Survey, line-inspection and search teams work from tracks and clearings with no runway. They need a battery-electric reconnaissance drone that takes off and lands vertically, flies between sites, and travels in an ordinary van. Two people rig it on site, often in gloves and rain.

The drone carries a user payload on M3 screws at 50 mm pitch. It also carries the fleet's stabilised camera under the belly. The camera weighs 0.6 kg and has a 100 mm flange with four M3 screws on a 92 mm circle. Its body above the flange is 70 mm in diameter and 28 mm high. The fleet's chargers and ground equipment fix the supply at 44.4 V nominal.

The maker is a small drone builder with its own assembly and machine shop. It buys freely from firms for castings, laminating, sheet metal, printing, moulding, machining, painting and electronics.

| Need | Target or limit |
|---|---|
| Payload | 10 kg |
| Take-off mass with that payload, camera extra | 30 kg wanted, 38 kg limit |
| Endurance with 10 kg | 1.5 h |
| Speed | 25 m/s cruise, 30 m/s top |
| Span, for a 5 m clearing | 4.5 m at most |
| Longest packed piece | 1.7 m |
| Rigging | two people, 10 minutes, no tools |
| Flight load | 3 g |
| Touchdown | 1 m/s on firm ground |
| Weather | -15 to +45 °C, steady rain |
| Electrical fault | one shorted motor circuit must leave the flight controls alive |
| Volume | 60 a year |
| Build cost without camera | €15,000 |
| Dedicated tooling | €15,000 in all |

**Design reasoning**

**Hovering is too dear to do for long**

The mass budget is 30 - 10 + 0.6 = 20.6 kg ready to fly, with camera and batteries. My estimate for the chosen construction is 24.7 kg, so I size everything for 34.7 kg, or 340 N.

Four 26-inch rotors share that at 85 N each. At full power each gives 150 N for 5.4 N m at 5400 rpm. Thrust and torque both follow speed squared, so hover needs 5.4 × 85/150 = 3.1 N m at about 4070 rpm. That is 1.3 kW per shaft, or about 6.1 kW from the battery at 85 per cent efficiency.

Two 22.2 V, 40 Ah packs in series hold 1776 Wh. A pure multirotor would empty them in 17 minutes, so a wing must do the travelling. Tilting rotors would save a motor but put a moving joint in the path of every hover load. I choose four fixed lift rotors and a separate pusher.

**Wing, booms and balance**

A 4005 mm span gives about 0.99 m² of wing. At 25 m/s that needs a lift coefficient of 340/(383 × 0.99) = 0.90, which is high but usable with a cambered section. A shorter wing would need more.

The rotors sit 600 mm ahead of and behind y = 810 mm, on booms 650 mm either side of the centre. The payload is centred at y = 780. I estimate the empty centre of gravity at 804, and 10 kg moves it to (24.7 × 804 + 10 × 780)/34.7 = 797. The four rotors therefore share the load almost evenly, with or without payload.

The tail is an inverted Y whose lower panels are also the rear feet. Separate rear legs would add mass and drag.

**Shells without moulds**

Laminated carbon shells would bring take-off mass near 30 kg. They need at least seven shells in halves. At an assumed €2,000 a mould, 14 moulds cost €28,000, which breaks the tooling limit.

I use painted, powder-printed PA12 skins over bought carbon tubes and accept the extra mass. No printed length exceeds about 400 mm, and the lengths are bonded together. Most wing skins are 1.0 mm thick and fuselage skins 1.3 mm. Printing also forms ribs, connector pockets and hinge lugs in the same piece, provided that loose powder has a way out.

**Nylon grows and carbon hardly does**

The wing's centre piece is bonded to its tubes on each side. The inner panels are bonded to it and slide on the tubes. Farther out, each skin is bonded to its tubes at one station and slides elsewhere. Taking 0.0001 per kelvin and 40 K, the 586 mm between the bonds at root and boom grows 2.3 mm. The slip joint has 2.5 mm, too close on an assumed coefficient: the print's growth must be measured or the gap widened before release.

**What the tubes carry**

At 3 g, each outer wing lifts about 262 N at 0.57 m from its joint, or 149 N m. The 25.9/22 mm joiner has a section modulus of 818 mm³, so it sees 182 MPa.

The worst place is the 30/26 mm sleeve at the root rib. The lift outboard gives about 385 N m, or 333 MPa if the sleeve works alone and the wing's own mass gives no relief. The supplier's strength for its lay-up, half at 45 degrees, must exceed that or the wall must grow; then it needs a proof load.

A boom tube of 42/40 mm takes 150 N at 510 mm from its saddle: 76.5 N m over 1290 mm³, or 59 MPa. A separate torque tube runs from boom to boom. With 150 N at one end of a boom only, it takes 90 N m and 43 MPa of shear.

**Landing on a spring and two tail tips**

The front legs are one leaf of 7075-T6, 7.94 mm thick. A 1 m/s touchdown brings 17 J, about three quarters of it to the front. I estimate 400 N per front foot. At a lever of 306 mm on a 45 mm wide section that is 259 MPa, or 286 with the twist from a foot 150 mm ahead, against a yield near 500.

The pusher's radius is 254 mm and its axis stands at 285 mm, so a blade pointing down clears the ground by 31 mm. The controller parks the blades level by an encoder.

**Motors and control surfaces**

| Axis | Needs | Has |
|---|---|---|
| Lift rotor | 3.1 N m in hover | 3.4 rated, 5.4 peak |
| Pusher | about 650 W from the battery in cruise, estimated | 2 N m at 7000 rpm, 1.47 kW |
| Aileron | 551 Pa × 0.0384 m² × 0.051 m × 0.3 = 0.32 N m at 30 m/s | 0.4 rated, 1.1 at stall |
| Ruddervator | about 0.16 N m, same working | same servo |

All five motors drive directly, each on two ball bearings. Servo arm, rod and horn form a parallelogram, so the ratio is 1:1. The camera brings its own pan and tilt drives.

**Joints for gloved hands**

Four adjustable toggle latches, rated 1600 N and set to 600 N, close the outer wings and the fuselage split. Ten hand screws hold the centre wing, booms and tail panels. Loose bolts would be cheaper but need tools. Tapped aluminium plates behind the latches butt across each wing joint, and on two metal frames at the split, so the pull closes through metal and the nylon cannot creep under it. Boom and rear wing screws clamp on steel sleeves for the same reason.

Flat aluminium parts are laser-cut, and bent where needed. The firewall and pitot head are turned. None of these needs dedicated form tooling.

**Power meant to survive one short**

A 300 A fuse links the packs. Each motor branch has its own 70 A fuse on the plus bar, and each low-voltage rail has one on the power board. Lift motors get 12 AWG pairs and the pusher a 10 AWG pair.

Connectors at the booms, outer wings, split and tail mate as the parts go together. The fuselage bends under load and opens the wing seat, so the two sockets there latch to the wing's plugs and ride with them on slack leads. Clear hoses join the pitot head and static port to the airspeed sensor.

**Building and servicing**

The front fuselage lengths are bonded first, then the landing leaf, trays and most electronics go in. Wings, booms, rear fuselage and tail panels are built as separate units. Packs lift out under a magnetic nose hatch. A control surface comes off when its pushrod is freed, one keeper screw is removed and its hinge wire drawn. The pusher's controller drops out on its own plate.

**Check against the brief**

| Target | Verdict |
|---|---|
| 10 kg payload | To be tested; full thrust is 600/340 = 1.76 times the weight |
| Take-off mass | 30 kg missed: an estimated 34.1 kg, plus 0.6 kg camera; within the 38 kg limit. Question to the buyer: is that mass acceptable, or may tooling rise to €28,000 for moulds that save about 4 kg? The model still has the printed shells. |
| 1.5 h | To be tested; 80 per cent of the energy, less 2 minutes of hover, gives about 1.9 h at 650 W. That supposes a lift-to-drag ratio near 20 at 65 per cent drive efficiency, which is optimistic; above about 810 W the target is missed. The drag must be summed first, and the packs enlarged if it asks for more |
| 25 and 30 m/s | To be tested |
| Span | Met, 4005 mm of 4500 |
| Packed length | Met, 1535 mm of 1700 for an outer wing with joiner; rotors are turned across the booms |
| Rigging | No tools: met, if payload, camera, front legs and propellers stay on in transit. 10 minutes, in gloves and rain: to be tested |
| 3 g | To be tested, at the centre sleeve first |
| 1 m/s touchdown | To be tested |
| Weather | To be tested; the hatch has a coaming and the keel has drains, but the lift controllers hang in the open and must be ordered sealed, like the pusher's |
| One shorted motor circuit | To be tested; the power board must ride out the voltage dip until the 70 A fuse opens, or get a reserve of its own |
| 60 a year | To be tested on the first batch; no process here needs long runs |
| Given interfaces | Met: 44.4 V supply, M3 payload holes at 50 mm, camera seat with four M3 on 92 mm |
| Build and tooling cost | Not costed, so quotes must be had; printed shells, stock tubes and laser-cut plate serve both |

Open points:
- Hover uses about 90 per cent of the lift motors' rated torque. Their winding temperature must be checked at +45 °C, and larger motors fitted if it is too high.
- Losing one lift drive in hover probably loses the aircraft, which could fall beside the crew. So the flight manual must keep everyone farther away than the highest hover, from the start of the rotors, by radio, until they stop. Does the buyer accept this, or want more rotors?
- In a 1 m/s touchdown the tail legs may use 16 to 24 mm of the propeller's 31 mm. If a drop test shows more, the propeller must shrink.
- No contactor opens the battery circuit in flight; the buyer must say whether to add one.
- The wing's two sockets must be unlatched by hand when it comes off.

design.py (build123d, millimetres) builds the pieces and their assembly, and ends with product, the parts list, where each made piece names the folder of its shop programs. Its other words: bodies: what moves as one, the first standing still; joins: how the copies of a body hold; joints: a tree, each at 0 in the pose drawn; loops: pins that close a linkage; cables: drawn only; order: each copy with the way it comes from, and how far; show: about six seconds of the product at work; carries: the load of its use; yearly: how many are made in a year; spec: the ratings, loads, sizes and flows of such a product; drives: what moves each axis; tools: tool points with their payload; balances: it walks, flies, swims or balances. Part 1 of 5:

FILE: design.py
"""Lift-and-cruise VTOL reconnaissance aircraft, 4005 mm span, 10 kg of payload.

x runs along the span to the left wing, y aft from the nose, z up from the ground.
"""
import math
from bisect import bisect
from functools import cache

from build123d import *

# In carbon it takes off at 30 kg; sintered, at 34.7 kg with the same payload
# Wing and fuselage are bonded from lengths that fit the printer, each painted with its bond faces masked
# PA12 grows with heat and carbon doesn't: each skin is bonded to its tubes at one station, and slides on them elsewhere

SPAN, LENGTH, HEIGHT = 4005, 2263, 497
BOND = 0.3  # room for glue round a tube or plug in a printed bore, on the diameter
SLIDE = 0.3  # play of a plug-in joint in a printed bore
GAP = 0.5  # round hatches, lids and control surfaces
LEAD = 0.6  # lead-in at the mouth of a bore
EDGE_BREAK = 0.3  # on the outer sheet pieces that the tumbler can't take: they are deburred by hand before painting
GROWTH = 5  # end room of a tube or wire that a skin slides on, for 40 K either way
FAR = 700  # reach of a cut that goes right through

# ---- Fuselage: y, half width, keel, crown, fullness of the section (2 is an ellipse)
HULL = [(0, 0, 236, 236, 2), (8, 15, 222, 252, 2), (30, 31, 208, 272, 2.1), (60, 47, 195, 293, 2.2), (100, 63, 181, 316, 2.25),
        (160, 81, 165, 342, 2.3), (240, 97, 150, 368, 2.45), (340, 108, 139, 391, 2.6), (450, 113, 134, 406, 2.8),
        (560, 114, 135, 414, 3), (700, 110, 144, 418, 3), (850, 103, 159, 416, 3), (1000, 95, 176, 405, 3), (1150, 85, 192, 391, 3),
        (1362, 70, 211, 372, 3), (1600, 58, 226, 354, 2.8), (1800, 51, 234, 340, 2.4), (1950, 47, 238, 332, 2.1),
        (2100, 41, 244, 326, 2), (2162, 36, 249, 321, 2)]
NOSE_TIP, NOSE_END, BATTERY_END, PAYLOAD_END, SPLIT_Y, COLLAR_END, CONE_Y, CONE_END = 0.3, 340, 643, 1010, 1362, 1445, 1786, 2162
AXIS_Z = 285  # thrust line
HULL_WALL, WEB = 1.3, 2  # skin; frames, decks and beams
FRAME_W, FRONT_FRAME, PEG_D, PEG_L, PEG_LEAD = 12, (497, 501), 5, 5, 0.4  # ring frames, and the pegs that align the nose
LAP = 12  # the fuselage is a stressed skin: aft of the nose, each length is bonded over a lip of the one ahead, and the glue works in shear
HATCH_REAR, HATCH_Z, HATCH_SLOPE, HATCH_R = 492, 226, 5, 35
HATCH_LIP, LIP_FRONT, ROOM_FRONT, SILL_FRAME_Y = 8, 30, 10, 404  # a frame props the sill under the rear magnets
HATCH_MAGNETS, HATCH_PEGS, MAGNET_D, MAGNET_H, SILL_BOSS = ((69, 150), (102, 405)), ((87, 215), (106, 432)), 10, 3, (16, 7)
HATCH_GRIP, GRIP_TURN, GRIP = (-103, 288), 6, (9, 50, 20)  # recess for the fingers under the middle of the hatch's right edge: depth, length, height
COAMING, COAMING_FRONT = (10, 1.2, 6), 50  # from the skin, thickness, height
GUTTER, DRAINS, DRAIN_D = (5, 3), (249, 332, 361, 398, 472, 510, 612), 4  # across both ends of the wing's seat; in the keel, at the low end of each bay
SEAM, SEAM_FRONT = (1.2, 0.4), 463  # the line of the hatch's sill runs on along each side: width, depth
PITOT_Y, PITOT_Z, PITOT_D, PITOT_L, PITOT_NOSE = 59, 195, 12, 13, 2
PITOT_STEM, PITOT_STEM_L, PITOT_BORE, PITOT_DEPTH, PITOT_PORT, PITOT_PORT_D = 6, 16, 3, 25.5, 8, 2
SWITCH_AT, SWITCH_D, SWITCH_PANEL, SWITCH_DEPTH = (-109, 535, 290), 12, 4, 18  # arming button on the right side
AIRSPEED_AT, AIRSPEED_SIZE, STATIC_X = (0, 150, 184), (22, 30, 10), -40  # the static port opens on the right side
GNSS_AT, GNSS_D, GNSS_H, GNSS_SHELF, GNSS_LEAD_Y = (0, 1140, 366), 56, 15, 44, 1130  # its compass stands 150 over the pusher's leads
LEAD_GUIDES, LEAD_SLOT, TAIL_GUIDE = ((960, 264), (1115, 224)), (18, 6), (291, 32, 28)  # y and z of the clips for those leads; z and window in the tail boom
TAIL_GUIDE_Y = (COLLAR_END + CONE_Y) / 2

# ---- Battery, main plugs and avionics
PACK, PACK_Y, PACK_GAP, PACK_EDGE, PACK_HANDLE = (85, 210, 90), 367, 2, 3, (16, 84, 20)
TRAY_Z, TRAY_T, TRAY_W, TRAY_EAR, TRAY_BEND = 205, 1.52, 2 * PACK[0] + PACK_GAP, 22, 2
TRAY_TAB, TRAY_TAB_X, TRAY_TAB_H = 40, 50, 16
BEAM_HOLE, BEAM_HOLE_D = (40, 181), 32
TRAY_SCREWS = [(x, PACK_Y + y) for y in (-112, 112) for x in (-13, 13)]
KNEE_DROP, LIMBER_D = 30, 8  # the knees under the tray fall forward, clear of the strap; holes at their feet let water to the drains
STRAP_YS, STRAP_W, STRAP_T = (305, 430), 25, 1.2
MAIN_PLUG_AT, MAIN_PLUG, SOCKET_BAR_H = (79, FRONT_FRAME[0], 316), (16, 36, 18), 28  # shrouded pins on a bar at the rear of the hatch; each pack's leads end in a socket
FUSE, FUSE_EAR, FUSE_PITCH, FUSE_LEAD_X = (60, 24, 18), 2.5, 72, 22  # holder in the link between the two plugs
DECK_Z, DECK_T, DECK_W, DECK_FRONT, DECK_REAR = 302, 2, 140, 588, 950  # avionics tray
DECK_SCREWS = [(x, y) for y in (597, 790, 941) for x in (-62, 62)]
BOARD, BOARD_CORNER, BOARD_Y, STANDOFF_H = (110, 90, 1.6), 4, 672, 15
BOARD_HOLES = [(x, y) for y in (-40, 40) for x in (-50, 50)]  # the front standoffs bring plus from their bus bar, the rear ones minus
BOARD_PLUGS = {"avionics": (47, -23.5), "standby": (47, -4), "camera": (47, 17.5), "servos": (8, 35), "bay": (-8, 35)}
BUS_BAR, BUS_Y, BUS_EAR = (122, 14, 2.28), 59, 9  # plus lies that far ahead of the board's middle, minus behind it
BUS_STUDS, MAIN_STUD_X, STUD_L = (-36, -18, 0, 18, 36), 54, 12  # M5 for each motor, the pusher in the middle; M6 for the battery
BRANCH_FUSE, BRANCH_PITCH, BLADE_T, POST_NUT = (12, 15, 8), 30, 0.8, (5, 8, 2.5)  # MIDI fuses, each from a plus stud to a post in the tray; ISO 4035
MAIN_LUG, BRANCH_LUG = (6, 2, 12, 24, 7.5, 5.5, 11), (5, 1, 10, 15, 5.6, 3.6, 6)  # ring terminals: stud, palm, width, reach, barrel, its bore and length
DECK_WINDOWS = (0, 685, 84, 62), (41, 844, 26, 176)  # x, y, width, length
SENSOR, SENSOR_AT, SENSOR_EYE = (40, 12, 22), (-25, 596), (12, 11)  # current sensor under the tray; depth and diameter of its eye
PILOT, PILOT_Y, DAMPER, DAMPER_H = (46, 84, 22), 790, 15, 6
DAMPERS = [(x, PILOT_Y + y) for y in (-32, 32) for x in (-14, 14)]
RECEIVER, RECEIVER_AT, MODULE_PITCH = (24, 44, 10), (0, 920), 30
RADIO, RADIO_AT, RADIO_TILT = (44, 66, 16), (0, 964, 175.6), 6.5  # it is let into the keel, with its ribs in the outside air
RADIO_FLANGE, RADIO_RIBS, RADIO_SCREWS = (64, 76, 2), (6, 8, 1.2, 10), [(x, y) for y in (-30, 30) for x in (-27.5, 27.5)]  # ribs: number, pitch, thickness, height
REGULATOR, REGULATOR_AT = (33, 44, 12), (0, 872)  # for the servos, under the tray

# ---- Payload bay and camera turret under the belly
BELLY_Y, BELLY_Z, BELLY_SLOPE, BELLY_MOUTH = 780, 162, 6, (128, 216)  # the payload lies under 30 per cent of the wing's chord
BELLY_L, BELLY_T, BELLY_FLAT, BELLY_FLANGE, BELLY_ANGLE, BELLY_BEND = 240, 1.52, 45, 39, 26, 5  # the plate's sides are bent up to the belly's shape
BELLY_SCREWS, BELLY_DRAIN = [(31, y) for y in (-105, 0, 105)], (-104, 12)  # on each side, from its bend; y and diameter of the hole for water and leads
BAY_PLUG_AT, BAY_PLUG = (0, 912, 200), (10, 20, 12)
TURRET_Y, TURRET_Z, TURRET_D, TURRET_BODY, TURRET_FLANGE, TURRET_PCD, TURRET_DROP, TURRET_BALL_W = 1175, 189, 80, (70, 28), (100, 3), 92, 57, 52

# ---- Landing gear
LEG_T, LEG_R, LEG_Z, LEG_ROOT_X, LEG_FOOT_X, LEG_TIP_X = 7.94, 64, 133, 62, 330, 368
LEG_ROOT, LEG_FOOT, LEG_TAB = (545, 590), (402, 434), (48, 642)  # front and rear edges; half width and end of the bolting tab
LEG_SCREWS = [(x, y) for y in (558, 631) for x in (-35, 35)]
LEG_BEAM, LEG_CHEEK = (8, 26), (56, 3, 62)  # thickness and height of the beams over the bow; inner x, thickness and height of their cheeks
PAD_D, PAD_H, PAD_X, PAD_STEM, PAD_HOLE = 16, 3, 354, (7, 6), 6.4  # push-in wear pads

# ---- Wing: x, leading edge y, trailing edge y, thickness, camber, leading edge z, trailing edge z
CENTRE_WING = [(30, 575, 1088, 40, 17, 383, 357), (110, 599, 1048, 42, 16, 384, 363), (189, 633, 1009, 42, 13, 383, 371),
               (260, 659, 993, 41, 12, 382, 376), (330, 676, 982, 41, 11, 382, 379), (445, 692, 974, 40, 10, 381, 381),
               (563, 700, 970, 40, 10, 381, 381), (718, 708, 966, 40, 10, 381, 381)]
OUTER_WING = [CENTRE_WING[-1], (1854, 776, 936, 22, 6, 384, 384)]
WING_TIP = [OUTER_WING[-1], (1890, 785, 937, 20, 6, 385, 385), (1930, 812, 941, 16, 4, 388, 388), (1965, 856, 947, 10, 2, 392, 392),
            (1990, 908, 952, 5, 1, 396, 396), (SPAN / 2, 942, 955, 2, 0, 398, 398)]
EDGE_T, WING_BLEND, TAIL_BLEND = 1.0, 20, 15  # trailing edges; reach of the fillets at the roots
ROOT_X, BLOCK_X, JOINT_X, AILERON_X, MID_X, TIP_X = 189, 563, OUTER_WING[0][0], 1097, 1476, WING_TIP[0][0]
HARDPOINT_T, COLLAR_WALL, COLLAR_L, GLUE_PORT = 3, 2, 30, 2.5  # ribs over each boom; collars that the tubes are bonded in
SLIP_GAP, SLIP_LAP = 2.5, 8  # the inner panel's skin slides in the boom panel's
WING_WALL, SOLID_NOSE, RIB_T, RIBS = 1.0, 6, 1.5, (315, 441, 845, 970, 1175, 1330, 1560, 1700)
STRINGER_T, STRINGER_H = 0.8, (10, 6)  # under the upper and on the lower skin
STRINGERS, AILERON_STRINGERS = ((668, 700, 730, 776, 800, 828, 856, 888, 918), (715, 776, 843, 895)), ((776, 828, 856), ())
ROOT_WALL, ROOT_RIB_X, ROOT_RIB_T, ROOT_SPLIT, ROOT_SPINE_Z = 1.3, 66, 4, 950, 406
ROOT_WINDOWS, FAIRING_WINDOW = ((640, 70), (703, 40)), (376, 84, 28)  # y and length; z, width and height
RIB_TONGUE, MORTISE = (100, 42, 24), (14, 6)  # the fairing's ribs run on beside the root's: length, height at the joint and at the tip; width and length of their mortises
SPAR_Y, REAR_SPAR_Y, SPAR_Z, DUCT_Y, DUCT = 800, 868, 389, 838, (38, 13)
MAIN_SLEEVE, JOINER, OUTER_SPAR, REAR_SPAR, SPAR_NOSE = (30, 26), (25.9, 22), (21.9, 20), (9.9, 8), 8  # ground carbon tubes, outside and bore
SLEEVE_X, JOINER_X, OUTER_SPAR_X, REAR_SPAR_X = JOINT_X - 1, (468, AILERON_X - 4), (1000, 1570), (688, 1880)
TORQUE_TUBE, TORQUE_AT, TORQUE_X = (32, 29), (752, 388.5), 670  # from boom to boom: it takes their pitching moment
TIP_PEG_Y = 810
SEAT_Z, SEAT_FRONT, SEAT_REAR, SEAT_OPENING = 350, 572, 1092, (148, 584, 1000)  # where the centre wing lies on the fuselage
SEAT_PLAY = 2  # before and behind it, for the lengths of the prints: its dowels alone place it fore and aft
FRONT_BOLT, FRONT_WALL, FRONT_COLLAR = (40, 378), 3.5, (10, 7.5)  # x and z of the hand screws inside the battery bay; their collars are pins, on which its wall slides
REAR_BOLT, REAR_RECESS, REAR_GUSSET = (62, 1042, 372), 38, (4, 50)
BOOM_BOLTS, BOOM_RECESS = ((777, 404, 45), (896, 394, 35)), 28  # y, floor of the recess, screw length
RING_HEAD, RING_WIRE, RING_REACH = (13, 4), 1.6, 10  # head of a boom or wing screw, and the ring that folds up from it
# Each of those screws clamps metal alone: a disc spring, a steel sleeve that is bonded at its foot, and the flange of its insert
SCREW_SLEEVE, SLEEVE_BOND, SLEEVE_PROUD, SLEEVE_BOSS = (9.5, 1.2), 15, 0.5, 14  # tube and wall
DISC_SPRING, SCREW_NECK = (10, 4.6, 0.5, 0.75), (4.2, 3)  # outside, bore, thickness, free height: it is pressed flat, and is captive on the neck
FLANGED_INSERT, INSERT_FLANGE = (7, 8), (11, 1)  # M5
DOWEL, DOWEL_PLAY, SLOT_PLAY, DOWEL_BOSS = (6, 20), 0.2, 2, 12  # of each two dowels, one has a round hole and the other a slot
SEAT_DOWEL, PYLON_DOWELS = (84, 885), ((9, 731), (0, 925))  # a boom's front dowel stands outboard, so that it fits only its own side
WING_PLUG_AT, BOOM_PLUG_Y, AILERON_PLUG = (83, DUCT_Y), 843, (852, 383)
SERVO_PLUG, PLUG_FLANGE, SHROUD = (6, 12, 10), (2, 1.9), 1
POWER_PLUG, POWER_POLES, POWER_PIN = (16, 34, 10), (-12, -4, 4, 12), (5.5, 6)  # plus and minus for each of two motors
POWER_EARS, POWER_EAR_Z = (44, 7), (2, 4)  # two screws hold each fixed half: their pitch and the ears' width; the ears' depth from the mating face
WING_SOCKET_PLAY = 1  # the seat opens as the fuselage bends, so each socket there latches on the wing's plug and rides with it in its recess

# ---- Adjustable toggle latches 75 x 22 with their catch plates, from the lever's pivot
LATCH_TAIL, LATCH_REACH, LATCH_W, LATCH_H, LATCH_T = 47, 28, 22, 15, 1.5
LATCH_PIVOT_Z, TRUNNION, TRUNNION_D, RIVET_D = 8.4, (-9, 5.5), 7, 3  # the bail pulls below the pivot, past dead centre
BAIL_END, BAIL_EYE, BAIL_BAR = -16, (15, 16, 4.5), 3  # its M4 shank is screwed into the trunnion until the shut latch pulls 600 N
SAFETY_X, SAFETY = -30, (0.8, 6)  # a sprung tongue hooks over the shut lever
LATCH_SCREWS, CATCH_SCREWS, LATCH_HOLE, CATCH_X, CATCH_T = ((-21, 0), (-36, 0)), ((36.5, -6), (36.5, 6)), 4.3, (19, 41), 3
LATCH_SETBACK, LATCH_POCKET = 13, (-54, 42)  # pivot to the joint; ends of the pocket
LATCH_PLATE_T, LATCH_PLATE_X, LATCH_LEDGE, LATCH_SEAT = 4.76, (-43, 41.5), 2, 5  # tapped plates under ledges; the screws go on into the floor as dowels
WING_LATCH_Y, WING_LATCH_Z, WING_POCKET_W, FINGER_RAMP, FINGER_WELL = 830.5, 394, 23, 30, 14
HULL_LATCH_X, HULL_LATCH_Z, HULL_POCKET_W = 49, 295, 46

# ---- Fuselage joint
JOINT_Z, JOINT_FRAME, JOINT_T, JOINT_WALL = 291, (126, 146, 52), 1.9, 4
JOINT_PINS, JOINT_PIN, JOINT_HOLE, JOINT_SINK = ((0, 61), (-34, -52), (34, -52)), (6, 24), 6.2, 8.2
JOINT_WINDOWS = ((32, 66, 34), (-34, 44, 40))  # height, width, depth

# ---- Tail: the lower panels in their own plane, from the thrust line; the fin by height
ANHEDRAL = 29
TAIL_STUB = [(25, 1792, 2102, 34, 0, 0, 0), (55, 1812, 2095, 31, 0, 0, 0), (72, 1841, 2090, 29, 0, 0, 0), (88, 1860, 2085, 28, 0, 0, 0), (106, 1869, 2081, 27, 0, 0, 0)]
TAIL = [TAIL_STUB[-1], (570, 1939, 2060, 16, 0, 0, 0)]
TAIL_X, TAIL_TIP, TAIL_RIBS, TAIL_SPLIT, TAIL_FOOT = TAIL[0][0], TAIL[-1][0], (260, 455), 360, 552
TAIL_SPAR, TAIL_SPAR_Y, TAIL_SPAR_X, TAIL_STRINGERS = (11.9, 8), 1995, (8, 545), ((1905, 1935, 1965), ())
TAIL_JOINER, TAIL_JOINER_X = (16, 12), (TAIL_SPAR_X[0], 325)  # bonded over the spar, since the panels are the rear legs
TAIL_BULKHEAD_T, TAIL_WINDOW_Z, TAIL_WINDOW = 4, 307, (34, 16)  # carries both spars and the fin
TONGUE, TONGUE_Y, TAIL_LOCK_Z, TAIL_PLUG_Y = (22, 20, 9), 1910, -14.5, 1952
FIN = [(308, 1826, 2100, 26, 0, 0, 0), (342, 1868, 2107, 22, 0, 0, 0), (389, 1938, 2116, 17, 0, 0, 0), (441, 2005, 2127, 12, 0, 0, 0),
       (478, 2054, 2135, 8, 0, 0, 0), (491, 2078, 2138, 5, 0, 0, 0), (HEIGHT, 2112, 2140, 2, 0, 0, 0)]
NEST = 45  # a ruddervator lies across the printer's room

# ---- Control surfaces: hinge line y and z, ends, hinge lugs, the one lug that holds it endwise, station of the horn
AILERON = dict(rows=OUTER_WING, y=895, z=388, ends=(AILERON_X, TIP_X), lugs=(1146, 1366, 1586, 1806), fixed=1366, horn=1255)
RUDDERVATOR = dict(rows=TAIL, y=2021, z=0, ends=(128, 528), lugs=(180, 332, 483), fixed=180, horn=215)
AILERON_THROW, RUDDERVATOR_THROW = 20, 25
FLAP_WALL = 0.9
HINGE_WIRE, HINGE_LUG, HINGE_LUG_R, HINGE_GRIP, HINGE_FLOAT = 2, 4, 3.5, 8, 2  # the other lugs and the surface's ends have that float each way
BUSH, BUSH_SEAT = (3.5, 2.04, 3), 3.6  # in the lug and the surface at the hinge on each side of a horn, bonded with the wire in them
AILERON_WIRE, TAIL_WIRE = (AILERON_X + GROWTH, 1925), (RUDDERVATOR["ends"][0] - HINGE_GRIP, TAIL_TIP - HINGE_GRIP)
KEEPER_SETBACK, KEEPER_SEATS = 1.3, (-2.3, 3.5)  # the screw behind a hinge wire: from the wire's end; its seat under the wing and on top of the tail
WIRE_GROOVE = (3, 5)  # the aileron's wire enters by an open groove under the wing tip: width, from the wire's end
PLIERS = (16, 10, 4)  # recess in the underside where a wire is gripped: length, width, from its end
# Servo drive under each surface, from the arm's hub: arm, rod and horn make a parallelogram
ARM, ARM_T, ROD_L, PUSHROD_L = 22, 3, 54, 30
BALL_D, BALL_W, LINK_EYE, LINK_W, LINK_L, LINK_THREAD = 7.94, 6, 12, 4.5, 21, 10  # rod end M3
JAM_NUT, LOCK_NUTS = (3, 5.5, 2.4), {3: (5.5, 2.4, 4), 5: (8, 4.7, 6.2), 6: (10, 5.2, 7), 8: (13, 6.8, 9.2)}  # ISO 4032; ISO 10511
HORN_T, HORN_ROOT = 3.04, (8, 22)
SERVO_X, SERVO_Y, SERVO_T, SERVO_LUG_T = (-37, -3), (-22, 10), 12, 2
SERVO_SCREWS, COVER_SCREWS = ((-41.5, -6), (1.5, -16)), ((-50.5, -5.5), (11.5, -5.5))
SERVO_SEAT = 3  # how far the cradle's rails reach over each end of the case
LEAD_PLUG, LEAD_PLUG_Y = (4, 8, 8), 4.5  # in the case's inboard end
COVER_AT, COVER, COVER_Z, COVER_T, SERVO_WINDOW = (-19.5, -5.5), (70, 44), -8.5, 1.5, (54, 37)

# ---- Booms, arched under the wing
BOOM_X, BOOM_Y, BOOM_Z, DROOP, BOOM_TUBE = 650, 810, 338, 3.5, (42, 40)
BOOM_NOTCH = (6, 8)  # across both ends of a tube: keys in saddle and pod set the rotor's axis
SADDLE_D, SADDLE_ENDS, TUBE_STARTS = 49, (90, 175), (10, 54)  # forward and aft from the crown of the arch
PYLON_Z, PYLON_W, PYLON_Y = 367, 36, (721, 940)
PYLON_POCKETS, PYLON_RIM = ((739, 768), (786, 814), (872, 887), (905, 918)), 3  # between its dowels, inserts and plug
ROTOR_ARM, MOTOR_Z, TUBE_END = 600, 296, 471  # from the crown to a rotor; the motor's seat; from the crown to a tube's end
# Pods, from the motor's seat outward: y, half width, belly, chine, top
POD_TAIL = [(-188, 15, 4, 12, 20), (-150, 27, -7, 8, 20), (-100, 41, -16, 5, 21), (-50, 52, -22, 2, 22), (0, 55, -24, 0, 21)]
FRONT_POD = POD_TAIL + [(45, 51, -24, -3, 18), (85, 38, -22, -6, 9), (112, 20, -18, -10, -1), (123, 3, -14, -12, -10)]
REAR_POD = POD_TAIL + [(45, 50, -24, -3, 18), (85, 38, -24, -8, 8), (125, 19, -22, -14, -4), (142, 3, -20, -18, -16)]
POD_NECK = [(-196, 22.6, -5.3, 17.3, 39.9), (-112, 22.8, -10.6, 12.2, 35), (-60, 20, -10, 9, 29), (-25, 15, -6, 7, 23), (5, 8, 0, 6, 15)]
POD_WALL, NECK_WALL, POD_ROOM, BELL_GAP = 1.3, 2, -124, 3
MOUNT_T, MOUNT_W, MOUNT_Y = 3.04, 50, (-121, 59)
MOUNT_PITCH, MOUNT_ROWS, MOUNT_WALL = 41, (-114, -52, 52), 2.5  # plate, roof and a wall over each line of screws make a box from tube to motor
MOUNT_SCREWS = [(x, y) for y in MOUNT_ROWS for x in (-MOUNT_PITCH / 2, MOUNT_PITCH / 2)]
# A controller hangs under its plate; its shrouded pins stand up through it, and its capacitors lie on top
ESC, ESC_RIBS, ESC_PITCH, ESC_Y, PHASE_D, PHASE_PITCH = (32, 72, 17), 4, 30, -85, 4.5, 6
ESC_PLUG, ESC_PLUG_Y, ESC_SOCKET_H, CAPACITOR, CAPACITOR_Y = (10, 20, 12), -27, 6, (12.5, 27), 22

# ---- Motors and propellers. Blades: radius, chord, thickness, blade angle, rise
LIFT = dict(d=88, h=42, base=56, pcd=40, stack=20, teeth=36)
PUSH = dict(d=70, h=48, base=43, pcd=30, stack=22, teeth=24)
MOTOR_BASE_T, MOTOR_HUB, MOTOR_BEARING, MOTOR_RIM, MOTOR_CAP = 7, 30, (12, 24, 6), 3.2, 9  # bearings 6901
ROTOR_PCD, ROTOR_PILOT, ROTOR_HUB, CLAMP = 23, 10, (36, 11), (32, 1.9)
LIFT_BLADE = [(9, 24, 9, 0, 0), (45, 32, 8, 14, 0), (95, 49, 7, 22, 0), (150, 57, 6, 21, 1), (210, 41, 4, 14, 3), (270, 24, 3, 8, 6), (318, 19, 2, 5, 8), (330, 11, 1.6, 5, 8)]
ROTOR_ANGLES = (49.5, 135, 138.5, 50)  # front left, front right, rear left, rear right
PUSH_SHAFT, PUSH_SEAT, PUSH_HUB, PUSH_WASHER = 8, 2230, (26, 14), (8.4, 16, 1.6)
PUSH_BLADE = [(6, 17, 9, 20, 0), (40, 24, 8, 42, 0), (85, 38, 6, 34, 0), (140, 28, 4, 22, 0), (200, 18, 3, 15, 0), (245, 10, 2, 12, 0), (254, 6, 1.6, 12, 0)]
FIREWALL_D, FIREWALL_T, FIREWALL_WEB, FIREWALL_POCKET, FIREWALL_BORE = 64, 8, 4, 44, 12
FIREWALL_SCREWS, FIREWALL_TAP = (45, 135, 225, 315), 8
PHASE_HOLE_R, PHASE_HOLE, PHASE_STEP = 26.5, 6.5, 20  # three holes above the motor's base for its leads
GROMMET, GROMMET_FLANGE = (6.8, 4.6), (8.5, 1)  # round each of those leads: outside and bore
ENCODER_T = 0.8  # in the pusher motor's base, over the end of its shaft: by it the controller parks the blades level
# The pusher's controller hangs in the outside air, under a plate that shuts a hatch in the cone's keel
PUSH_ESC, PUSH_ESC_RIBS, PUSH_ESC_PITCH, PUSH_ESC_PLUGS, PHASE_PLUG = (32, 84, 20), 8, 38, (-32, 32), (10, 24, 12)
BRACKET, BRACKET_AT, BRACKET_TILT, BRACKET_MOUTH = (40, 118, 1.52), (0, 2078, 250.5), 3, (30, 92)
BRACKET_SCREWS = [(x, y) for y in (-53, 53) for x in (-13, 13)]

# ---- Fasteners: head diameter and height by thread. Machine screws are set with medium threadlocker
BUTTON_HEADS = {3: (5.7, 1.65), 4: (7.6, 2.2), 5: (9.5, 2.75)}  # ISO 7380
TAPPING_HEADS, TAPPING_PILOT = {2.2: (4.2, 1.8), 2.9: (5.5, 2.4)}, {2.2: 1.7, 2.9: 2.3}
THUMB_HEADS, FLUSH_HEAD = {4: (16, 3.5), 5: (20, 4)}, 9  # DIN 653 and 464; ISO 10642 M4
INSERT_L, CLEARANCE, PITCH = {3: 5, 4: 6, 5: 7}, {3: 3.4, 4: 4.5, 5: 5.5, 6: 6.4}, {3: 0.5, 4: 0.7, 5: 0.8, 8: 1.25}
COARSE = {2.2: 2.7, 2.9: 3.5, 3: 3.6, 4: 4.8, 5: 5.8}  # clearance holes over printed bosses


# ======== Plain solids and places ========

UP, DOWN, AFT, FORE, LEFT, RIGHT = (0, 0, 1), (0, 0, -1), (0, 1, 0), (0, -1, 0), (1, 0, 0), (-1, 0, 0)
ON_BASE, UNDER_TOP = (Align.CENTER, Align.CENTER, Align.MIN), (Align.CENTER, Align.CENTER, Align.MAX)
CUT = Mode.SUBTRACT


def block(x=(-FAR, FAR), y=(-FAR, LENGTH), z=(-FAR, FAR)):
    (x0, x1), (y0, y1), (z0, z1) = sorted(x), sorted(y), sorted(z)
    return Solid.make_box(x1 - x0, y1 - y0, z1 - z0, Plane((x0, y0, z0)))


def about(middle, width):
    return middle - width / 2, middle + width / 2


def run(ends):
    return ends[1] - ends[0]


def rod(start, way, d, length):
    return Solid.make_cylinder(d / 2, length, Plane(start, z_dir=way))


def bore(mouth, way, d, depth, lead=LEAD):
    """A hole from its mouth along way, with a lead-in."""
    outline = Wire.make_polygon([(0, 0, -1), (d / 2 + lead, 0, -1), (d / 2 + lead, 0, 0), (d / 2, 0, lead), (d / 2, 0, depth), (0, 0, depth)])
    return Plane(mouth, z_dir=way) * Solid.revolve(Face(outline), 360, Axis.Z)


def slot_bore(place, d, depth, lead=1):
    """A hole along the place's z, drawn out along its x, with a lead-in."""
    with BuildPart() as hole:
        for z, flare in ((-1, lead), (0, lead), (lead, 0), (depth, 0)):
            with BuildSketch(Plane.XY.offset(z)):
                SlotCenterToCenter(SLOT_PLAY, d + 2 * flare)
        loft(ruled=True)
    return place * hole.part.solid()


def pad(x, y, z, width, length, radius):
    """A block with round corners between two heights."""
    outline = Face.make_rect(width, length, Plane((x, y, z[0])))
    return Solid.extrude(outline.fillet_2d(radius, outline.vertices()), (0, 0, z[1] - z[0]))


def facing(origin, z_dir, x_dir=None):
    return Location(Plane(origin, x_dir=x_dir, z_dir=z_dir))


def flipped(point):
    return Vector(-Vector(point).X, Vector(point).Y, Vector(point).Z)


def both(*places):
    """Places on the left, then their mirror images, for a piece that is symmetric about its own XZ plane."""
    return [*places, *(facing(flipped(p.origin), flipped(p.z_dir), flipped(p.x_dir)) for p in map(Plane, places))]


def sides(*solids):
    return [*solids, *(solid.mirror(Plane.YZ) for solid in solids)]


def circle_of(diameter, count=4, first=45):
    return [(diameter / 2 * math.cos(a), diameter / 2 * math.sin(a)) for a in (math.radians(first + 360 * k / count) for k in range(count))]


def insert_hole(place, d):
    """For a heat-set insert whose face lies at place."""
    return place * bore((0, 0, 0), DOWN, d + 1, INSERT_L[d] + 1.2, 0.3)


def flanged_hole(place, depth=FLANGED_INSERT[1] + LEAD):
    """For a flanged insert, whose flange lies flush at place."""
    return [place * rod((0, 0, 0), DOWN, FLANGED_INSERT[0], depth), place * rod((0, 0, 1), DOWN, INSERT_FLANGE[0] + BOND, INSERT_FLANGE[1] + 1)]


def sleeve_hole(foot, length):
    """The sleeve is bonded in the narrow end; the rest of the boss slides on it."""
    return [foot * bore((0, 0, 0), UP, SCREW_SLEEVE[0] + BOND, SLEEVE_BOND + 1, 0.3),
            foot * rod((0, 0, SLEEVE_BOND), UP, SCREW_SLEEVE[0] + BOND + SLIDE, length - SLEEVE_BOND + 1)]


def pilot_hole(place, d, depth):
    return place * bore((0, 0, 0), DOWN, TAPPING_PILOT[d], depth, 0.3)


def plug_boss(place, size, side):
    """Round a connector half that lies on that side of its mating face."""
    return place * block(about(0, size[0] + 2 * WEB), about(0, size[1] + PLUG_FLANGE[0] + 2 * WEB), (-side, side * (size[2] - 1)))


def plug_pocket(place, size, side):
    """With a step that the connector's flange stops on."""
    x, y = (size[0] + BOND) / 2, (size[1] + BOND) / 2
    half = [(y + PLUG_FLANGE[0], -2), (y + PLUG_FLANGE[0], PLUG_FLANGE[1]), (y, PLUG_FLANGE[1]), (y, size[2] + 1)]
    outline = Wire.make_polygon([(-x, hand * u, side * v) for hand in (1, -1) for u, v in half[::hand]])
    return place * Solid.extrude(Face(outline), (2 * x, 0, 0))


def power_boss(place):
    """Round a power connector's half, which lies above its place."""
    return place * block(about(0, POWER_PLUG[0] + 2 * WEB), about(0, sum(POWER_EARS) + 2 * WEB), (-1, POWER_PLUG[2]))


def ear_seats(place, z):
    return [place * facing((0, y, z), DOWN) for y in about(0, POWER_EARS[0])]


def power_recess(place, play, depth=POWER_PLUG[2] + 1):
    """With a step for each ear."""
    return [place * block(about(0, POWER_PLUG[0] + play), about(0, POWER_PLUG[1] + play), (-2, depth)),
            place * pad(0, 0, (-2, POWER_EAR_Z[1]), POWER_EARS[1] + play, sum(POWER_EARS) + play, 3)]


def power_pocket(place, depth=POWER_PLUG[2] + 1):
    """For a fixed half, with the pilot of each ear's screw."""
    return [*power_recess(place, SLIDE, depth), *(pilot_hole(seat, 2.2, 5) for seat in ear_seats(place, POWER_EAR_Z[1]))]


def keel_tub(place, plate, inserts):
    """Round a plate that is screwed into the keel from below, with the bosses of its inserts."""
    return [place * pad(0, 0, (-30, WEB), plate[0] + 2 * (GAP + WEB), plate[1] + 2 * (GAP + WEB), 4 + GAP + WEB),
            *(seat * rod((0, 0, 0), DOWN, 8, INSERT_L[3] + 2.5) for seat in inserts)]


def keel_hatch(place, plate, mouth, inserts):
    return [place * pad(0, 0, (-30, 0), plate[0] + 2 * GAP, plate[1] + 2 * GAP, 4 + GAP), place * pad(0, 0, (-1, 10), *mouth, 3), *(insert_hole(seat, 3) for seat in inserts)]


def dowel_boss(place):
    return place * rod((0, 0, 0), UP, DOWEL_BOSS, DOWEL[1] / 2 + 1 + WEB)


def dowel_seat(place):
    """A dowel is bonded below its place, and stands half out."""
    return place * bore((0, 0, 0), DOWN, DOWEL[0] + DOWEL_PLAY / 2, DOWEL[1] / 2, 0.3)


def dowel_holes(round_at, slot_at):
    d, depth = DOWEL[0] + DOWEL_PLAY, DOWEL[1] / 2 + 1
    return [round_at * bore((0, 0, 0), UP, d, depth, 1), slot_bore(slot_at, d, depth)]


def cut_edges(sheet, thickness):
    """Both rims of a sheet piece's outline and windows."""
    across = lambda edge: abs(edge.length - thickness) < 0.001
    cut_faces = sheet.faces().filter_by(lambda face: any(map(across, face.edges())))
    return cut_faces.edges().filter_by(lambda edge: not across(edge) and not edge.is_closed)


def right_hand(left):
    with BuildPart() as piece:
        add(left.mirror(Plane.YZ))
    return piece.part


TAIL_FRAME, FIN_FRAME = Location((0, 0, AXIS_Z), (0, ANHEDRAL, 0)), Rot(0, -90, 0)
HATCH_FRAME = Location((0, 0, HATCH_Z), (HATCH_SLOPE, 0, 0))
BELLY_FRAME = Location((0, BELLY_Y, BELLY_Z), (BELLY_SLOPE, 0, 0))
BELLY_SIDE = Location((BELLY_FLAT, 0, 0), (0, -BELLY_ANGLE, 0))
GRIP_FRAME = HATCH_FRAME * Location(HATCH_GRIP, GRIP_TURN)
JOINT_PLACE = facing((0, SPLIT_Y, JOINT_Z), FORE, LEFT)  # x to the left, y up, z forward
POD_FRAMES = [Location((side * BOOM_X, BOOM_Y + way * ROTOR_ARM, MOTOR_Z), (0, 0, 90 - 90 * way)) for way in (-1, 1) for side in (1, -1)]
WING_LATCH = Pos(JOINT_X - LATCH_SETBACK, WING_LATCH_Y, WING_LATCH_Z)
HULL_POCKET = facing((HULL_LATCH_X, SPLIT_Y + LATCH_SETBACK, HULL_LATCH_Z), LEFT, FORE)
BOOM_WAYS = [Vector(0, way * math.cos(math.radians(DROOP)), -math.sin(math.radians(DROOP))) for way in (-1, 1)]
BOOM_CROWN = Vector(0, BOOM_Y, BOOM_Z)
FIREWALL_PLACE = facing((0, CONE_END - FIREWALL_T, AXIS_Z), AFT, LEFT)  # x to the left, y down, z aft
BRACKET_PLACE, RADIO_PLACE = Location(BRACKET_AT, (BRACKET_TILT, 0, 0)), Location(RADIO_AT, (RADIO_TILT, 0, 0))  # their seats in the keel
FUSE_PLACE = facing((0, *MAIN_PLUG_AT[1:]), FORE, LEFT)
SEAT_DOWELS = both(Pos(*SEAT_DOWEL, SEAT_Z))
BOOM_DOWELS = [facing((BOOM_X + x, y, PYLON_Z), UP, AFT) for x, y in PYLON_DOWELS]

# Mating faces of the connectors: the socket, which has the supply behind it, lies below z = 0, the plug above
OVER = Rot(0, 180, 0)
WING_PLUG = Pos(*WING_PLUG_AT, SEAT_Z)
BOOM_PLUG = Pos(BOOM_X, BOOM_PLUG_Y, PYLON_Z) * OVER
SPLIT_PLUG = facing((0, SPLIT_Y, JOINT_Z), AFT, UP)
TIP_PLUG = facing((JOINT_X, *AILERON_PLUG), LEFT, UP)
TAIL_PLUG = facing((TAIL_X, TAIL_PLUG_Y, 0), LEFT, UP)
PAYLOAD_PLUG = facing(BAY_PLUG_AT, FORE, UP)
SERVO_LEAD_PLUG = facing((SERVO_X[0], LEAD_PLUG_Y, 0), RIGHT, UP)  # from a servo's hub

# Rims of the shrouded pins, z pointing out
PACK_PLUG = facing(MAIN_PLUG_AT, FORE, UP)
CONTROLLER_PLUG, PUSH_SUPPLY, PUSH_PHASES = (facing((0, y, ESC_SOCKET_H), UP, AFT) for y in (ESC_PLUG_Y, *PUSH_ESC_PLUGS))  # on a controller

# Faces of the heat-set inserts, z pointing out
LEG_INSERTS = [facing((x, y, LEG_Z), DOWN) for x, y in LEG_SCREWS]
FRONT_INSERT = facing((FRONT_BOLT[0], SEAT_FRONT, FRONT_BOLT[1]), FORE, LEFT)
REAR_INSERT = Pos(*REAR_BOLT[:2], SEAT_Z)
BELLY_INSERTS = both(*(BELLY_FRAME * BELLY_SIDE * facing((x, y, 0), DOWN) for x, y in BELLY_SCREWS))
TURRET_INSERTS = [facing((x, TURRET_Y + y, TURRET_Z), DOWN) for x, y in circle_of(TURRET_PCD)]
MOUNT_INSERTS = [facing((x, y, MOUNT_T), DOWN) for x, y in MOUNT_SCREWS]
BRACKET_INSERTS, RADIO_INSERTS = ([place * facing((x, y, 0), DOWN) for x, y in screws] for place, screws in ((BRACKET_PLACE, BRACKET_SCREWS), (RADIO_PLACE, RADIO_SCREWS)))
TONGUE_INSERT = facing((TAIL_X - TONGUE[0] / 2, TONGUE_Y, -TONGUE[2] / 2), DOWN)


def keeper_seat(surface, wire_end, height):
    return facing((wire_end + KEEPER_SETBACK, surface["y"], surface["z"] + height), UP if height > 0 else DOWN)


def drive_frame(surface):
    return Pos(surface["horn"], surface["y"] - ROD_L, surface["z"])


# ======== Outer bodies ========

def between(rows, at):
    """The row at a station, on curves that pass through the given rows and never overshoot them."""
    rates = [[(v - u) / (b[0] - a[0]) for u, v in zip(a, b)] for a, b in zip(rows, rows[1:])]
    slopes = [rates[0], *([2 * p * q / (p + q) if p * q > 0 else 0 for p, q in zip(a, b)] for a, b in zip(rates, rates[1:])), rates[-1]]
    k = min(max(bisect([row[0] for row in rows], at) - 1, 0), len(rows) - 2)
    h = rows[k + 1][0] - rows[k][0]
    t = (at - rows[k][0]) / h
    return [(1 + 2 * t) * (1 - t) ** 2 * a + t * (1 - t) ** 2 * h * p + t * t * (3 - 2 * t) * b + t * t * (t - 1) * h * q
            for a, b, p, q in zip(rows[k], rows[k + 1], slopes[k], slopes[k + 1])]


def stations(start, end, count):
    return [start + (end - start) * k / (count - 1) for k in range(count)]


def solve(rising, low, high):
    for _ in range(24):
        middle = (low + high) / 2
        low, high = (middle, high) if rising(middle) < 0 else (low, middle)
    return low


def handle(fullness):
    """How far the poles of a section's quarter stand from its ends."""
    return (8 * 2 ** (-1 / fullness) - 4) / 3


def oval(y, half, low, mid, high, below, above, lean=0.0):
    """A section across y, widest at the height mid, with a fullness below and above. With lean, both halves fall in from there and leave a chine."""
    quarters = []
    for side, reach, n in ((1, high - mid, above), (-1, high - mid, above), (-1, low - mid, below), (1, low - mid, below)):
        k = handle(n)
        poles = [(side * half, y, mid), (side * half * (1 - lean * k), y, mid + k * reach), (side * half * k * (1 - lean), y, mid + reach), (0, y, mid + reach)]
        quarters.append(Edge.make_bezier(*(poles if side * reach > 0 else poles[::-1])))
    return Wire(quarters)


def hull_row(y):
    """Half width, keel, crown and fullness. Laid out over the root of y, so that the nose is round."""
    return between([(math.sqrt(row[0]), *row[1:]) for row in HULL], math.sqrt(y))[1:]


def hull_section(y, wall=0.0):
    half, keel, crown, n = hull_row(y)
    half_in, keel_in, crown_in = (wall * math.hypot(1, b - a) for a, b in zip((half, keel, crown), hull_row(y + 1)))
    return oval(y, half - half_in, keel + keel_in, (keel + crown) / 2, crown - crown_in, n, n)


def hull(start, end, wall=0.0):
    """A length of the fuselage, or with wall the room inside it."""
    if start <= LIP_FRONT:
        steps = [start + (end - start) * t * (0.15 + 0.85 * t) for t in stations(0, 1, 25)]
    else:
        steps = stations(start, end, 3 + round((end - start) / 35))
    return Solid.make_loft([hull_section(y, wall) for y in steps])


def over_hull(point):
    """How far a point stands off the fuselage's skin, and the way out from its middle line."""
    half, keel, crown, n = hull_row(point.Y)
    ray = point - Vector(0, point.Y, (keel + crown) / 2)
    wide, high = abs(ray.X) / half, abs(ray.Z) / (crown - keel) * 2
    curve = lambda t: t * t * (3 - 2 * t) + 3 * handle(n) * t * (1 - t) ** 2
    t = solve(lambda t: curve(t) * wide - curve(1 - t) * high, 0, 1)
    return ray.length * (1 - math.hypot(curve(1 - t), curve(t)) / math.hypot(wide, high)), ray.normalized()


def skin(row, u):
    """A point of an aerofoil of the NACA four-digit family: u is 0 at the nose, 1 at the upper and -1 at the lower trailing edge."""
    x, front, rear, thick, camber, z_front, z_rear = row
    s = u * u
    half = 5 * thick * (0.2969 * abs(u) - 0.126 * s - 0.3516 * s ** 2 + 0.2843 * s ** 3 - 0.1036 * s ** 4) + EDGE_T / 2 * s
    mid = z_front + (z_rear - z_front) * s + 4 * camber * s * (1 - s) * (1.2 - 0.4 * s)
    return Vector(x, front + (rear - front) * s, mid + math.copysign(half, u))


def under_skin(row, u, wall):
    along = (skin(row, u + 1e-4) - skin(row, u - 1e-4)).normalized()
    return skin(row, u) + Vector(0, along.Z, -along.Y) * wall


def chord_u(row, y):
    return math.sqrt((y - row[1]) / (row[2] - row[1]))


def room_end(row, wall):
    """Where the two skins leave a gap of 1.5 and the solid trailing edge begins."""
    return solve(lambda u: 2 * wall + 1.5 - (skin(row, u) - skin(row, -u)).Z, 0.55, 1)


def foil_section(row, wall=0.0, web=None):
    end = chord_u(row, web) if web else room_end(row, wall) if wall else 1
    points = [under_skin(row, u, wall) for u in stations(-end, end, 25)]
    return Wire([Edge.make_spline(points, parameters=list(range(25))), Edge.make_line(points[-1], points[0])])


def foil(rows, start, end, wall=0.0, web=None):
    """A length of wing along x; with wall the room inside it, which ends at the web's y if there is one."""
    count = 2 if len(rows) == 2 else 9
    sections = []
    for x in stations(start, end, count):
        row = between(rows, x)
        row[1] += wall * (math.hypot(1, between(rows, x + 1)[1] - row[1]) - 1)  # a swept nose needs more wall along the chord
        sections.append(foil_section(row, wall, web))
    return Solid.make_loft(sections, ruled=count == 2)


def root_blend(rows, frame, reach, sink=0.4):
    """The fillet round an aerofoil where it leaves the fuselage; it fades toward the trailing edge."""
    on_foil = lambda x, u, wall=0.0: (frame * Pos(under_skin(between(rows, x), u, wall))).position
    root = lambda u: solve(lambda x: over_hull(on_foil(x, u))[0], rows[0][0], rows[0][0] + 110)
    sections = []
    for u in stations(-0.98, 0.98, 41):
        x, size = root(u), reach * (1 + 0.3 * math.sin(math.pi * u)) * (1 - 0.9 * u ** 4)
        corner = on_foil(x, u)
        across = over_hull(corner)[1].cross(on_foil(root(u + 0.01), u + 0.01) - corner).normalized()
        toe = corner + across * size
        off, out = over_hull(toe)
        toe, heel = toe - out * (off + sink), on_foil(x + size, u, sink)
        sections.append(Wire([Edge.make_bezier(heel, corner, toe), *Wire.make_polygon([toe, corner * 1.4 - (heel + toe) * 0.2, heel], close=False).edges()]))
    return Solid.make_loft(sections)


def pod_body(rows, start, end, wall=0.0, shape=(4, 2, 0.14)):
    sections = []
    for t in stations(0, 1, 13):
        y = start + (end - start) * t * (1.6 - 0.6 * t)
        row = between(rows, y)
        inset = [wall * math.hypot(1, b - a) for a, b in zip(row, between(rows, y + 1))]
        sections.append(oval(y, row[1] - inset[1], row[2] + inset[2], row[3], row[4] - inset[4], *shape))
    return Solid.make_loft(sections)


def blade(rows, hand):
    """A blade along x that thrusts toward +z; hand 1 turns anticlockwise seen from there."""
    sections = []
    for t in stations(0, 1, 15):
        r, chord, thick, angle, rise = between(rows, rows[0][0] + (rows[-1][0] - rows[0][0]) * t * (1.4 - 0.4 * t))
        section = foil_section((r, 0.4 * hand * chord, -0.6 * hand * chord, thick, 0.03 * chord, 0, 0))
        sections.append(Pos(0, 0, rise) * Rot(hand * angle, 0, 0) * section)
    return Solid.make_loft(sections)


# ======== Fuselage ========

def peg_places(y, side):
    """On one side of a ring frame: one in the shell and one in the hatch."""
    half, keel, crown, _ = hull_row(y)
    x = half - FRAME_W / 2 - 1.5
    return [facing((side * x, y, z), AFT, LEFT) for z in about((keel + crown) / 2, (crown - keel) / 5)]


def pegs(y):
    return [place * rod((0, 0, -1), UP, PEG_D, PEG_L + 1) for side in (1, -1) for place in peg_places(y, side)]


def peg_holes(y):
    """Round on the left, and slots on the right, which take up the difference in width between two prints"""
    size = PEG_D + SLIDE, PEG_L + 1, PEG_LEAD
    return [*(place * bore((0, 0, 0), UP, *size) for place in peg_places(y, 1)), *(slot_bore(place, *size) for place in peg_places(y, -1))]


def lap(y):
    """A lip that stands aft from a ring frame, inside the skin of the next length and under its deck."""
    wall, deck = HULL_WALL + BOND / 2, SEAT_Z - WEB - BOND / 2
    with BuildPart() as inside:
        add(hull(y - LAP, y + LAP + 1, wall + HULL_WALL))
        if y < SEAT_REAR:
            add(block(z=(deck - HULL_WALL, FAR)), mode=CUT)
    with BuildPart() as lip:
        add(Solid.make_loft([hull_section(at, wall + lead) for at, lead in ((y - 1, 0), (y + LAP - 1.5, 0), (y + LAP, 0.4))], ruled=True))
        add(hull(y - LAP / 2, y, HULL_WALL / 2))  # its root, in the skin
        add(inside.part, mode=CUT)
        if y < SEAT_REAR:
            add(block(y=(y, LENGTH), z=(deck, FAR)), mode=CUT)
    return lip.part


def ring_frame(y0, y1):
    middle = (y0 + y1) / 2
    with BuildPart() as frame:
        add(block(y=(y0, y1)))
        add(Solid.extrude(Face(hull_section(middle, FRAME_W)).moved(Pos(0, -FRAME_W, 0)), (0, 2 * FRAME_W, 0)), mode=CUT)
    return frame.part

def hull_length(start, end, inside=(), outside=()):
    """A length of shell with a ring frame at each bonded joint. inside: what stands in its room; outside: what is added to its skin."""
    with BuildPart() as room:
        add(hull(max(start, ROOM_FRONT), end, HULL_WALL))
        if start == NOSE_END:
            add(ring_frame(start - WEB, start + WEB), mode=CUT)
        if end != SPLIT_Y:
            add(ring_frame(end - WEB, end + WEB), mode=CUT)
        add(inside, mode=CUT)
    with BuildPart() as shell:
        add(hull(start, end))
        for solid in outside:
            add(solid)
        add(room.part, mode=CUT)
        if start == NOSE_END:
            add(peg_holes(start), mode=CUT)
        if end == NOSE_END:
            add(pegs(end))
        elif end != SPLIT_Y:
            add(lap(end))
    return shell.part


def hatch_prism(grow=0.0):
    """The hatch seen from the side, drawn across the fuselage."""
    sill = lambda y: HATCH_Z + y * math.tan(math.radians(HATCH_SLOPE)) - grow
    front, rear = -FRAME_W - grow, HATCH_REAR + grow
    with BuildPart() as prism:
        with BuildSketch(Plane.YZ) as side:
            Polygon((front, sill(front)), (rear, sill(rear)), (rear, FAR + grow), (front, FAR + grow), align=None)
            fillet(side.vertices().sort_by(Axis.Y)[1], HATCH_R + grow)
        extrude(amount=FAR / 2 + grow, both=True)
    return prism.part


def hatch_lips(start, end):
    """The flanges on both sides of the seam, with the bosses of magnets and pegs."""
    with BuildPart() as lips:
        add(hatch_prism(WEB))
        add(hatch_prism(-WEB - GAP), mode=CUT)
        add(hull(max(start - 3, LIP_FRONT), end + 3, HATCH_LIP), mode=CUT)
    return [lips.part, *(place * rod((0, 0, -SILL_BOSS[1]), UP, SILL_BOSS[0], 2 * SILL_BOSS[1]) for place in on_sill(HATCH_MAGNETS + HATCH_PEGS, start, end))]


def coaming(start, end):
    """A wall inside the seam and round its bosses: rain that gets through runs along it, and out again over the sill."""
    inset, thick, high = COAMING
    cores = []
    for grow in (0, thick):
        with BuildPart() as core:
            add(hull(max(start - 3, LIP_FRONT), end + 3, inset + grow))
            add(block(y=(0, COAMING_FRONT + grow)), mode=CUT)
            with Locations(*on_sill(HATCH_MAGNETS + HATCH_PEGS, start, end)):
                Cylinder(SILL_BOSS[0] / 2 + 2 * GAP + grow, 4 * high, mode=CUT)
        cores.append(core.part)
    with BuildPart() as channel:
        add(hatch_prism())
        add(cores[0], mode=CUT)
    with BuildPart() as wall:
        add(hull(max(start, LIP_FRONT - WEB), end, HATCH_LIP / 2))
        add(hatch_prism(WEB), mode=Mode.INTERSECT)
        cut_each([hatch_prism(-high), cores[1], channel.part])
    return wall.part


def drains(start, end):
    return [rod((0, y, hull_row(y)[1] - 10), UP, DRAIN_D, 14) for y in DRAINS if start < y < end]


def on_sill(points, start, end):
    return [HATCH_FRAME * Pos(side * x, y) for x, y in points for side in (1, -1) if start < y < end]


def sill_holes(start, end):
    return [*(place * rod((0, 0, 1), DOWN, MAGNET_D + BOND, MAGNET_H + 1) for place in on_sill(HATCH_MAGNETS, start, end)),
            *(place * bore((0, 0, 0), DOWN, PEG_D + 2 * SLIDE, PEG_L + 1) for place in on_sill(HATCH_PEGS, start, end))]


def battery_beam(y):
    """A cross wall under the battery tray, with bosses if the tray is screwed to it."""
    with BuildPart() as beam:
        add(block(y=about(y, WEB), z=(0, TRAY_Z)))
        add(sides(rod((BEAM_HOLE[0], y - WEB, BEAM_HOLE[1]), AFT, BEAM_HOLE_D, 2 * WEB)), mode=CUT)
    return [beam.part, *(rod((x, y, TRAY_Z), DOWN, 8, 13) for x, at in TRAY_SCREWS if at == y)]


def battery_knees():
    """A web from each rear boss of the tray to the middle cross wall: they hold the packs fore and aft"""
    x, rear = TRAY_SCREWS[-1]
    with BuildPart() as knee:
        with BuildSketch(Plane.YZ.offset(x)):
            Polygon((PACK_Y, 0), (rear, 0), (rear, TRAY_Z), (PACK_Y, TRAY_Z - KNEE_DROP), align=None)
            with Locations(*[(y, hull_row(y)[1] + HULL_WALL) for y in DRAINS if PACK_Y < y < rear]):
                Circle(LIMBER_D / 2, mode=CUT)
        extrude(amount=WEB / 2, both=True)
    return sides(knee.part)


def tray_pilots(screws, z, start, end):
    return [pilot_hole(Pos(x, y, z), 2.9, 10) for x, y in screws if start < y < end]


def tray_brackets(start, end):
    return [solid for x, y in DECK_SCREWS if start < y < end
            for solid in (block((x, 2 * x), about(y, 3), (DECK_Z - 18, DECK_Z)), rod((x, y, DECK_Z), DOWN, 8, 18))]


SEAT_ENDS = SEAT_FRONT - SEAT_PLAY, SEAT_REAR + SEAT_PLAY
GUTTERS = (SEAT_ENDS[0], SEAT_ENDS[0] + GUTTER[0]), (SEAT_ENDS[1] - GUTTER[0], SEAT_ENDS[1])


def wing_deck():
    return block(y=(SEAT_ENDS[0] - FRONT_WALL, SEAT_ENDS[1] + WEB), z=(SEAT_Z - WEB, FAR))


def gutter(k, wall=0.0):
    return block(y=(GUTTERS[k][0] - wall, GUTTERS[k][1] + wall), z=(SEAT_Z - GUTTER[1] - wall, SEAT_Z + 1))


def wing_seat():
    width, front, rear = SEAT_OPENING
    return [block(y=SEAT_ENDS, z=(SEAT_Z, FAR)), pad(0, (front + rear) / 2, (SEAT_Z - 2 * WEB, SEAT_Z + 1), width - 2, rear - front, 2)]


def latch_tub(place, width, well=0):
    """Walls and floor of a latch pocket, and of the slot for its tapped plates. well: more room for a finger behind the lever."""
    return [place * block((LATCH_POCKET[0] - well - WEB, LATCH_POCKET[1] + WEB), about(0, width + 3), (-WEB, 40)),
            place * block((LATCH_PLATE_X[0] - WEB - GAP, LATCH_POCKET[1] + WEB), about(0, width + 2 * (LATCH_LEDGE + WEB)), (-LATCH_PLATE_T - WEB, WEB + GAP)),
            *(place * rod((x, y, 0), DOWN, 9, LATCH_PLATE_T + LATCH_SEAT + 1) for x, y in LATCH_SCREWS + CATCH_SCREWS)]


def latch_pocket(place, width, well=0):
    start, end = LATCH_POCKET[0] - well, LATCH_POCKET[1]
    return [place * pad((start + end) / 2, 0, (0, 40), end - start, width, 2),
            place * block((LATCH_PLATE_X[0] - GAP, end), about(0, width + 2 * LATCH_LEDGE + BOND), (-LATCH_PLATE_T, BOND / 2)),
            *(place * rod((x, y, 0), DOWN, LATCH_HOLE, LATCH_PLATE_T + LATCH_SEAT) for x, y in LATCH_SCREWS + CATCH_SCREWS)]


def lead_guide(y, z, width, height, throat=0.0):
    """A bar across the fuselage with a slot for cables; through a throat they are pressed in from above."""
    with BuildPart() as bar:
        with BuildSketch(Plane.XZ.offset(-y)):
            with Locations((0, z)):
                Rectangle(FAR, height + 12)
                RectangleRounded(width, height, 2.5, mode=CUT)
                if throat:
                    Rectangle(throat, height + 12, align=(Align.CENTER, Align.MIN), mode=CUT)
        extrude(amount=WEB / 2, both=True)
    return bar.part


def lead_clips(start, end):
    return [lead_guide(y, z, *LEAD_SLOT, throat=4) for y, z in LEAD_GUIDES if start < y < end]


def joint_outline(grow=0.0):
    with BuildSketch() as outline:
        RectangleRounded(JOINT_FRAME[0] + 2 * grow, JOINT_FRAME[1] + 2 * grow, JOINT_FRAME[2] + grow)
        with Locations(*[(side * (HULL_LATCH_X + HULL_POCKET_W / 2), HULL_LATCH_Z - JOINT_Z) for side in (1, -1)]):  # notches for the latch pockets
            RectangleRounded(HULL_POCKET_W - 2 * grow, HULL_POCKET_W + 4 - 2 * grow, 2, mode=CUT)
    return outline.sketch


def joint_windows():
    return [pad(0, z, (-2 * JOINT_WALL, 2 * JOINT_WALL), width, depth, 10) for z, width, depth in JOINT_WINDOWS]


def joint_wall():
    return [block(y=about(SPLIT_Y, 2 * JOINT_WALL)), *sides(*latch_tub(HULL_POCKET, HULL_POCKET_W))]


def joint_cuts(connector, pin_hole):
    """Recess for the joint frame, with the windows, pin holes and pockets behind it."""
    recess = Solid.extrude(joint_outline(0.2).face().moved(Pos(0, 0, -JOINT_T)), (0, 0, 2 * JOINT_T))
    pins = [rod((x, z, -JOINT_PIN[1] / 2), UP, pin_hole, JOINT_PIN[1]) for x, z in JOINT_PINS]
    return [*(JOINT_PLACE * solid for solid in (recess, *joint_windows(), *pins)), *power_pocket(connector), *sides(*latch_pocket(HULL_POCKET, HULL_POCKET_W))]


def cut_each(solids):
    for solid in solids:
        add(solid, mode=CUT)


STATIC_PORT = STATIC_X, AIRSPEED_AT[1], AIRSPEED_AT[2] + AIRSPEED_SIZE[2] / 2


def finger_grip(wall, top):
    depth, length, height = GRIP
    return GRIP_FRAME * pad(0, 0, (-height - wall, top), 2 * (depth + wall), length + 2 * wall, 4 + wall)


@cache
def nose_length():
    x, y, z = AIRSPEED_AT
    inside = [*hatch_lips(NOSE_TIP, NOSE_END), *battery_beam(TRAY_SCREWS[0][1]),
              rod((0, PITOT_Y, PITOT_Z + 11), DOWN, PITOT_D + 3, 30), pad(x, y, (0, z), AIRSPEED_SIZE[0], AIRSPEED_SIZE[1] - 6, 3),
              rod(STATIC_PORT, RIGHT, 5, 40), finger_grip(HULL_WALL, 0)]
    return hull_length(NOSE_TIP, NOSE_END, inside)


def make_nose_shell():
    with BuildPart() as shell:
        add(nose_length())
        add(hatch_prism(), mode=CUT)
        add(coaming(NOSE_TIP, NOSE_END))
        add(sill_holes(0, NOSE_END) + tray_pilots(TRAY_SCREWS, TRAY_Z, 0, NOSE_END) + drains(0, NOSE_END), mode=CUT)
        add([rod(STATIC_PORT, RIGHT, PITOT_PORT_D, 40), finger_grip(0, 1)], mode=CUT)
        with Locations(facing((0, PITOT_Y, PITOT_Z - 8), DOWN)):  # seat of the pitot head
            CounterBoreHole((PITOT_STEM + BOND) / 2, (PITOT_D + SLIDE) / 2, 8, depth=24)
    return shell.part


FUSE_SCREWS = [FUSE_PLACE * Pos(x, 0) for x in about(0, FUSE_PITCH)]


def leg_frame(y):
    """A beam over the landing bow, with cheeks that lead its load up the sides."""
    x, thick, high = LEG_CHEEK
    cheek = Face(Wire.make_polygon([(x, y - thick / 2, LEG_Z), (x, y - thick / 2, LEG_Z + LEG_BEAM[1]), (2 * x, y - thick / 2, LEG_Z + high), (2 * x, y - thick / 2, LEG_Z)]))
    return [block(y=about(y, LEG_BEAM[0]), z=(0, LEG_Z + LEG_BEAM[1])), *sides(Solid.extrude(cheek, (0, thick, 0)))]


@cache
def battery_length():
    tab_x, tab_end = LEG_TAB
    leg_pad = lambda z: pad(0, (LEG_ROOT[0] + tab_end) / 2, z, 2 * tab_x, tab_end - LEG_ROOT[0], 8)
    inside = [*hatch_lips(NOSE_END, HATCH_REAR + WEB), ring_frame(*about(SILL_FRAME_Y, WEB)), ring_frame(FRONT_FRAME[1] - WEB, FRONT_FRAME[1]),
              *battery_beam(PACK_Y), *battery_beam(TRAY_SCREWS[-1][1]), *battery_knees(),
              block(y=FRONT_FRAME, z=about(MAIN_PLUG_AT[2], SOCKET_BAR_H)), *sides(plug_boss(PACK_PLUG * Pos(0, 0, -1), MAIN_PLUG, -1)),
              *(place * rod((0, 0, 0), DOWN, 8, 11) for place in FUSE_SCREWS),
              wing_deck(), gutter(0, WEB),
              *tray_brackets(NOSE_END, BATTERY_END), rod(Vector(SWITCH_AT) + Vector(SWITCH_PANEL, 0, 0), RIGHT, SWITCH_D + 12, 20),
              leg_pad((0, LEG_Z + 10.5)), *leg_frame(LEG_ROOT[0] + LEG_BEAM[0] / 2 - 1), *leg_frame(LEG_SCREWS[-1][1])]
    return hull_length(NOSE_END, BATTERY_END, inside, [leg_pad((LEG_Z, LEG_Z + 20))])


def side_seams():
    with BuildPart() as seams:
        add(HATCH_FRAME * block(y=(SEAM_FRONT, BATTERY_END + FRAME_W), z=about(GAP / 2, SEAM[0])))
        add(hull(HATCH_REAR - 2 * HATCH_R, BATTERY_END + 2 * FRAME_W, SEAM[1]), mode=CUT)
    return seams.part
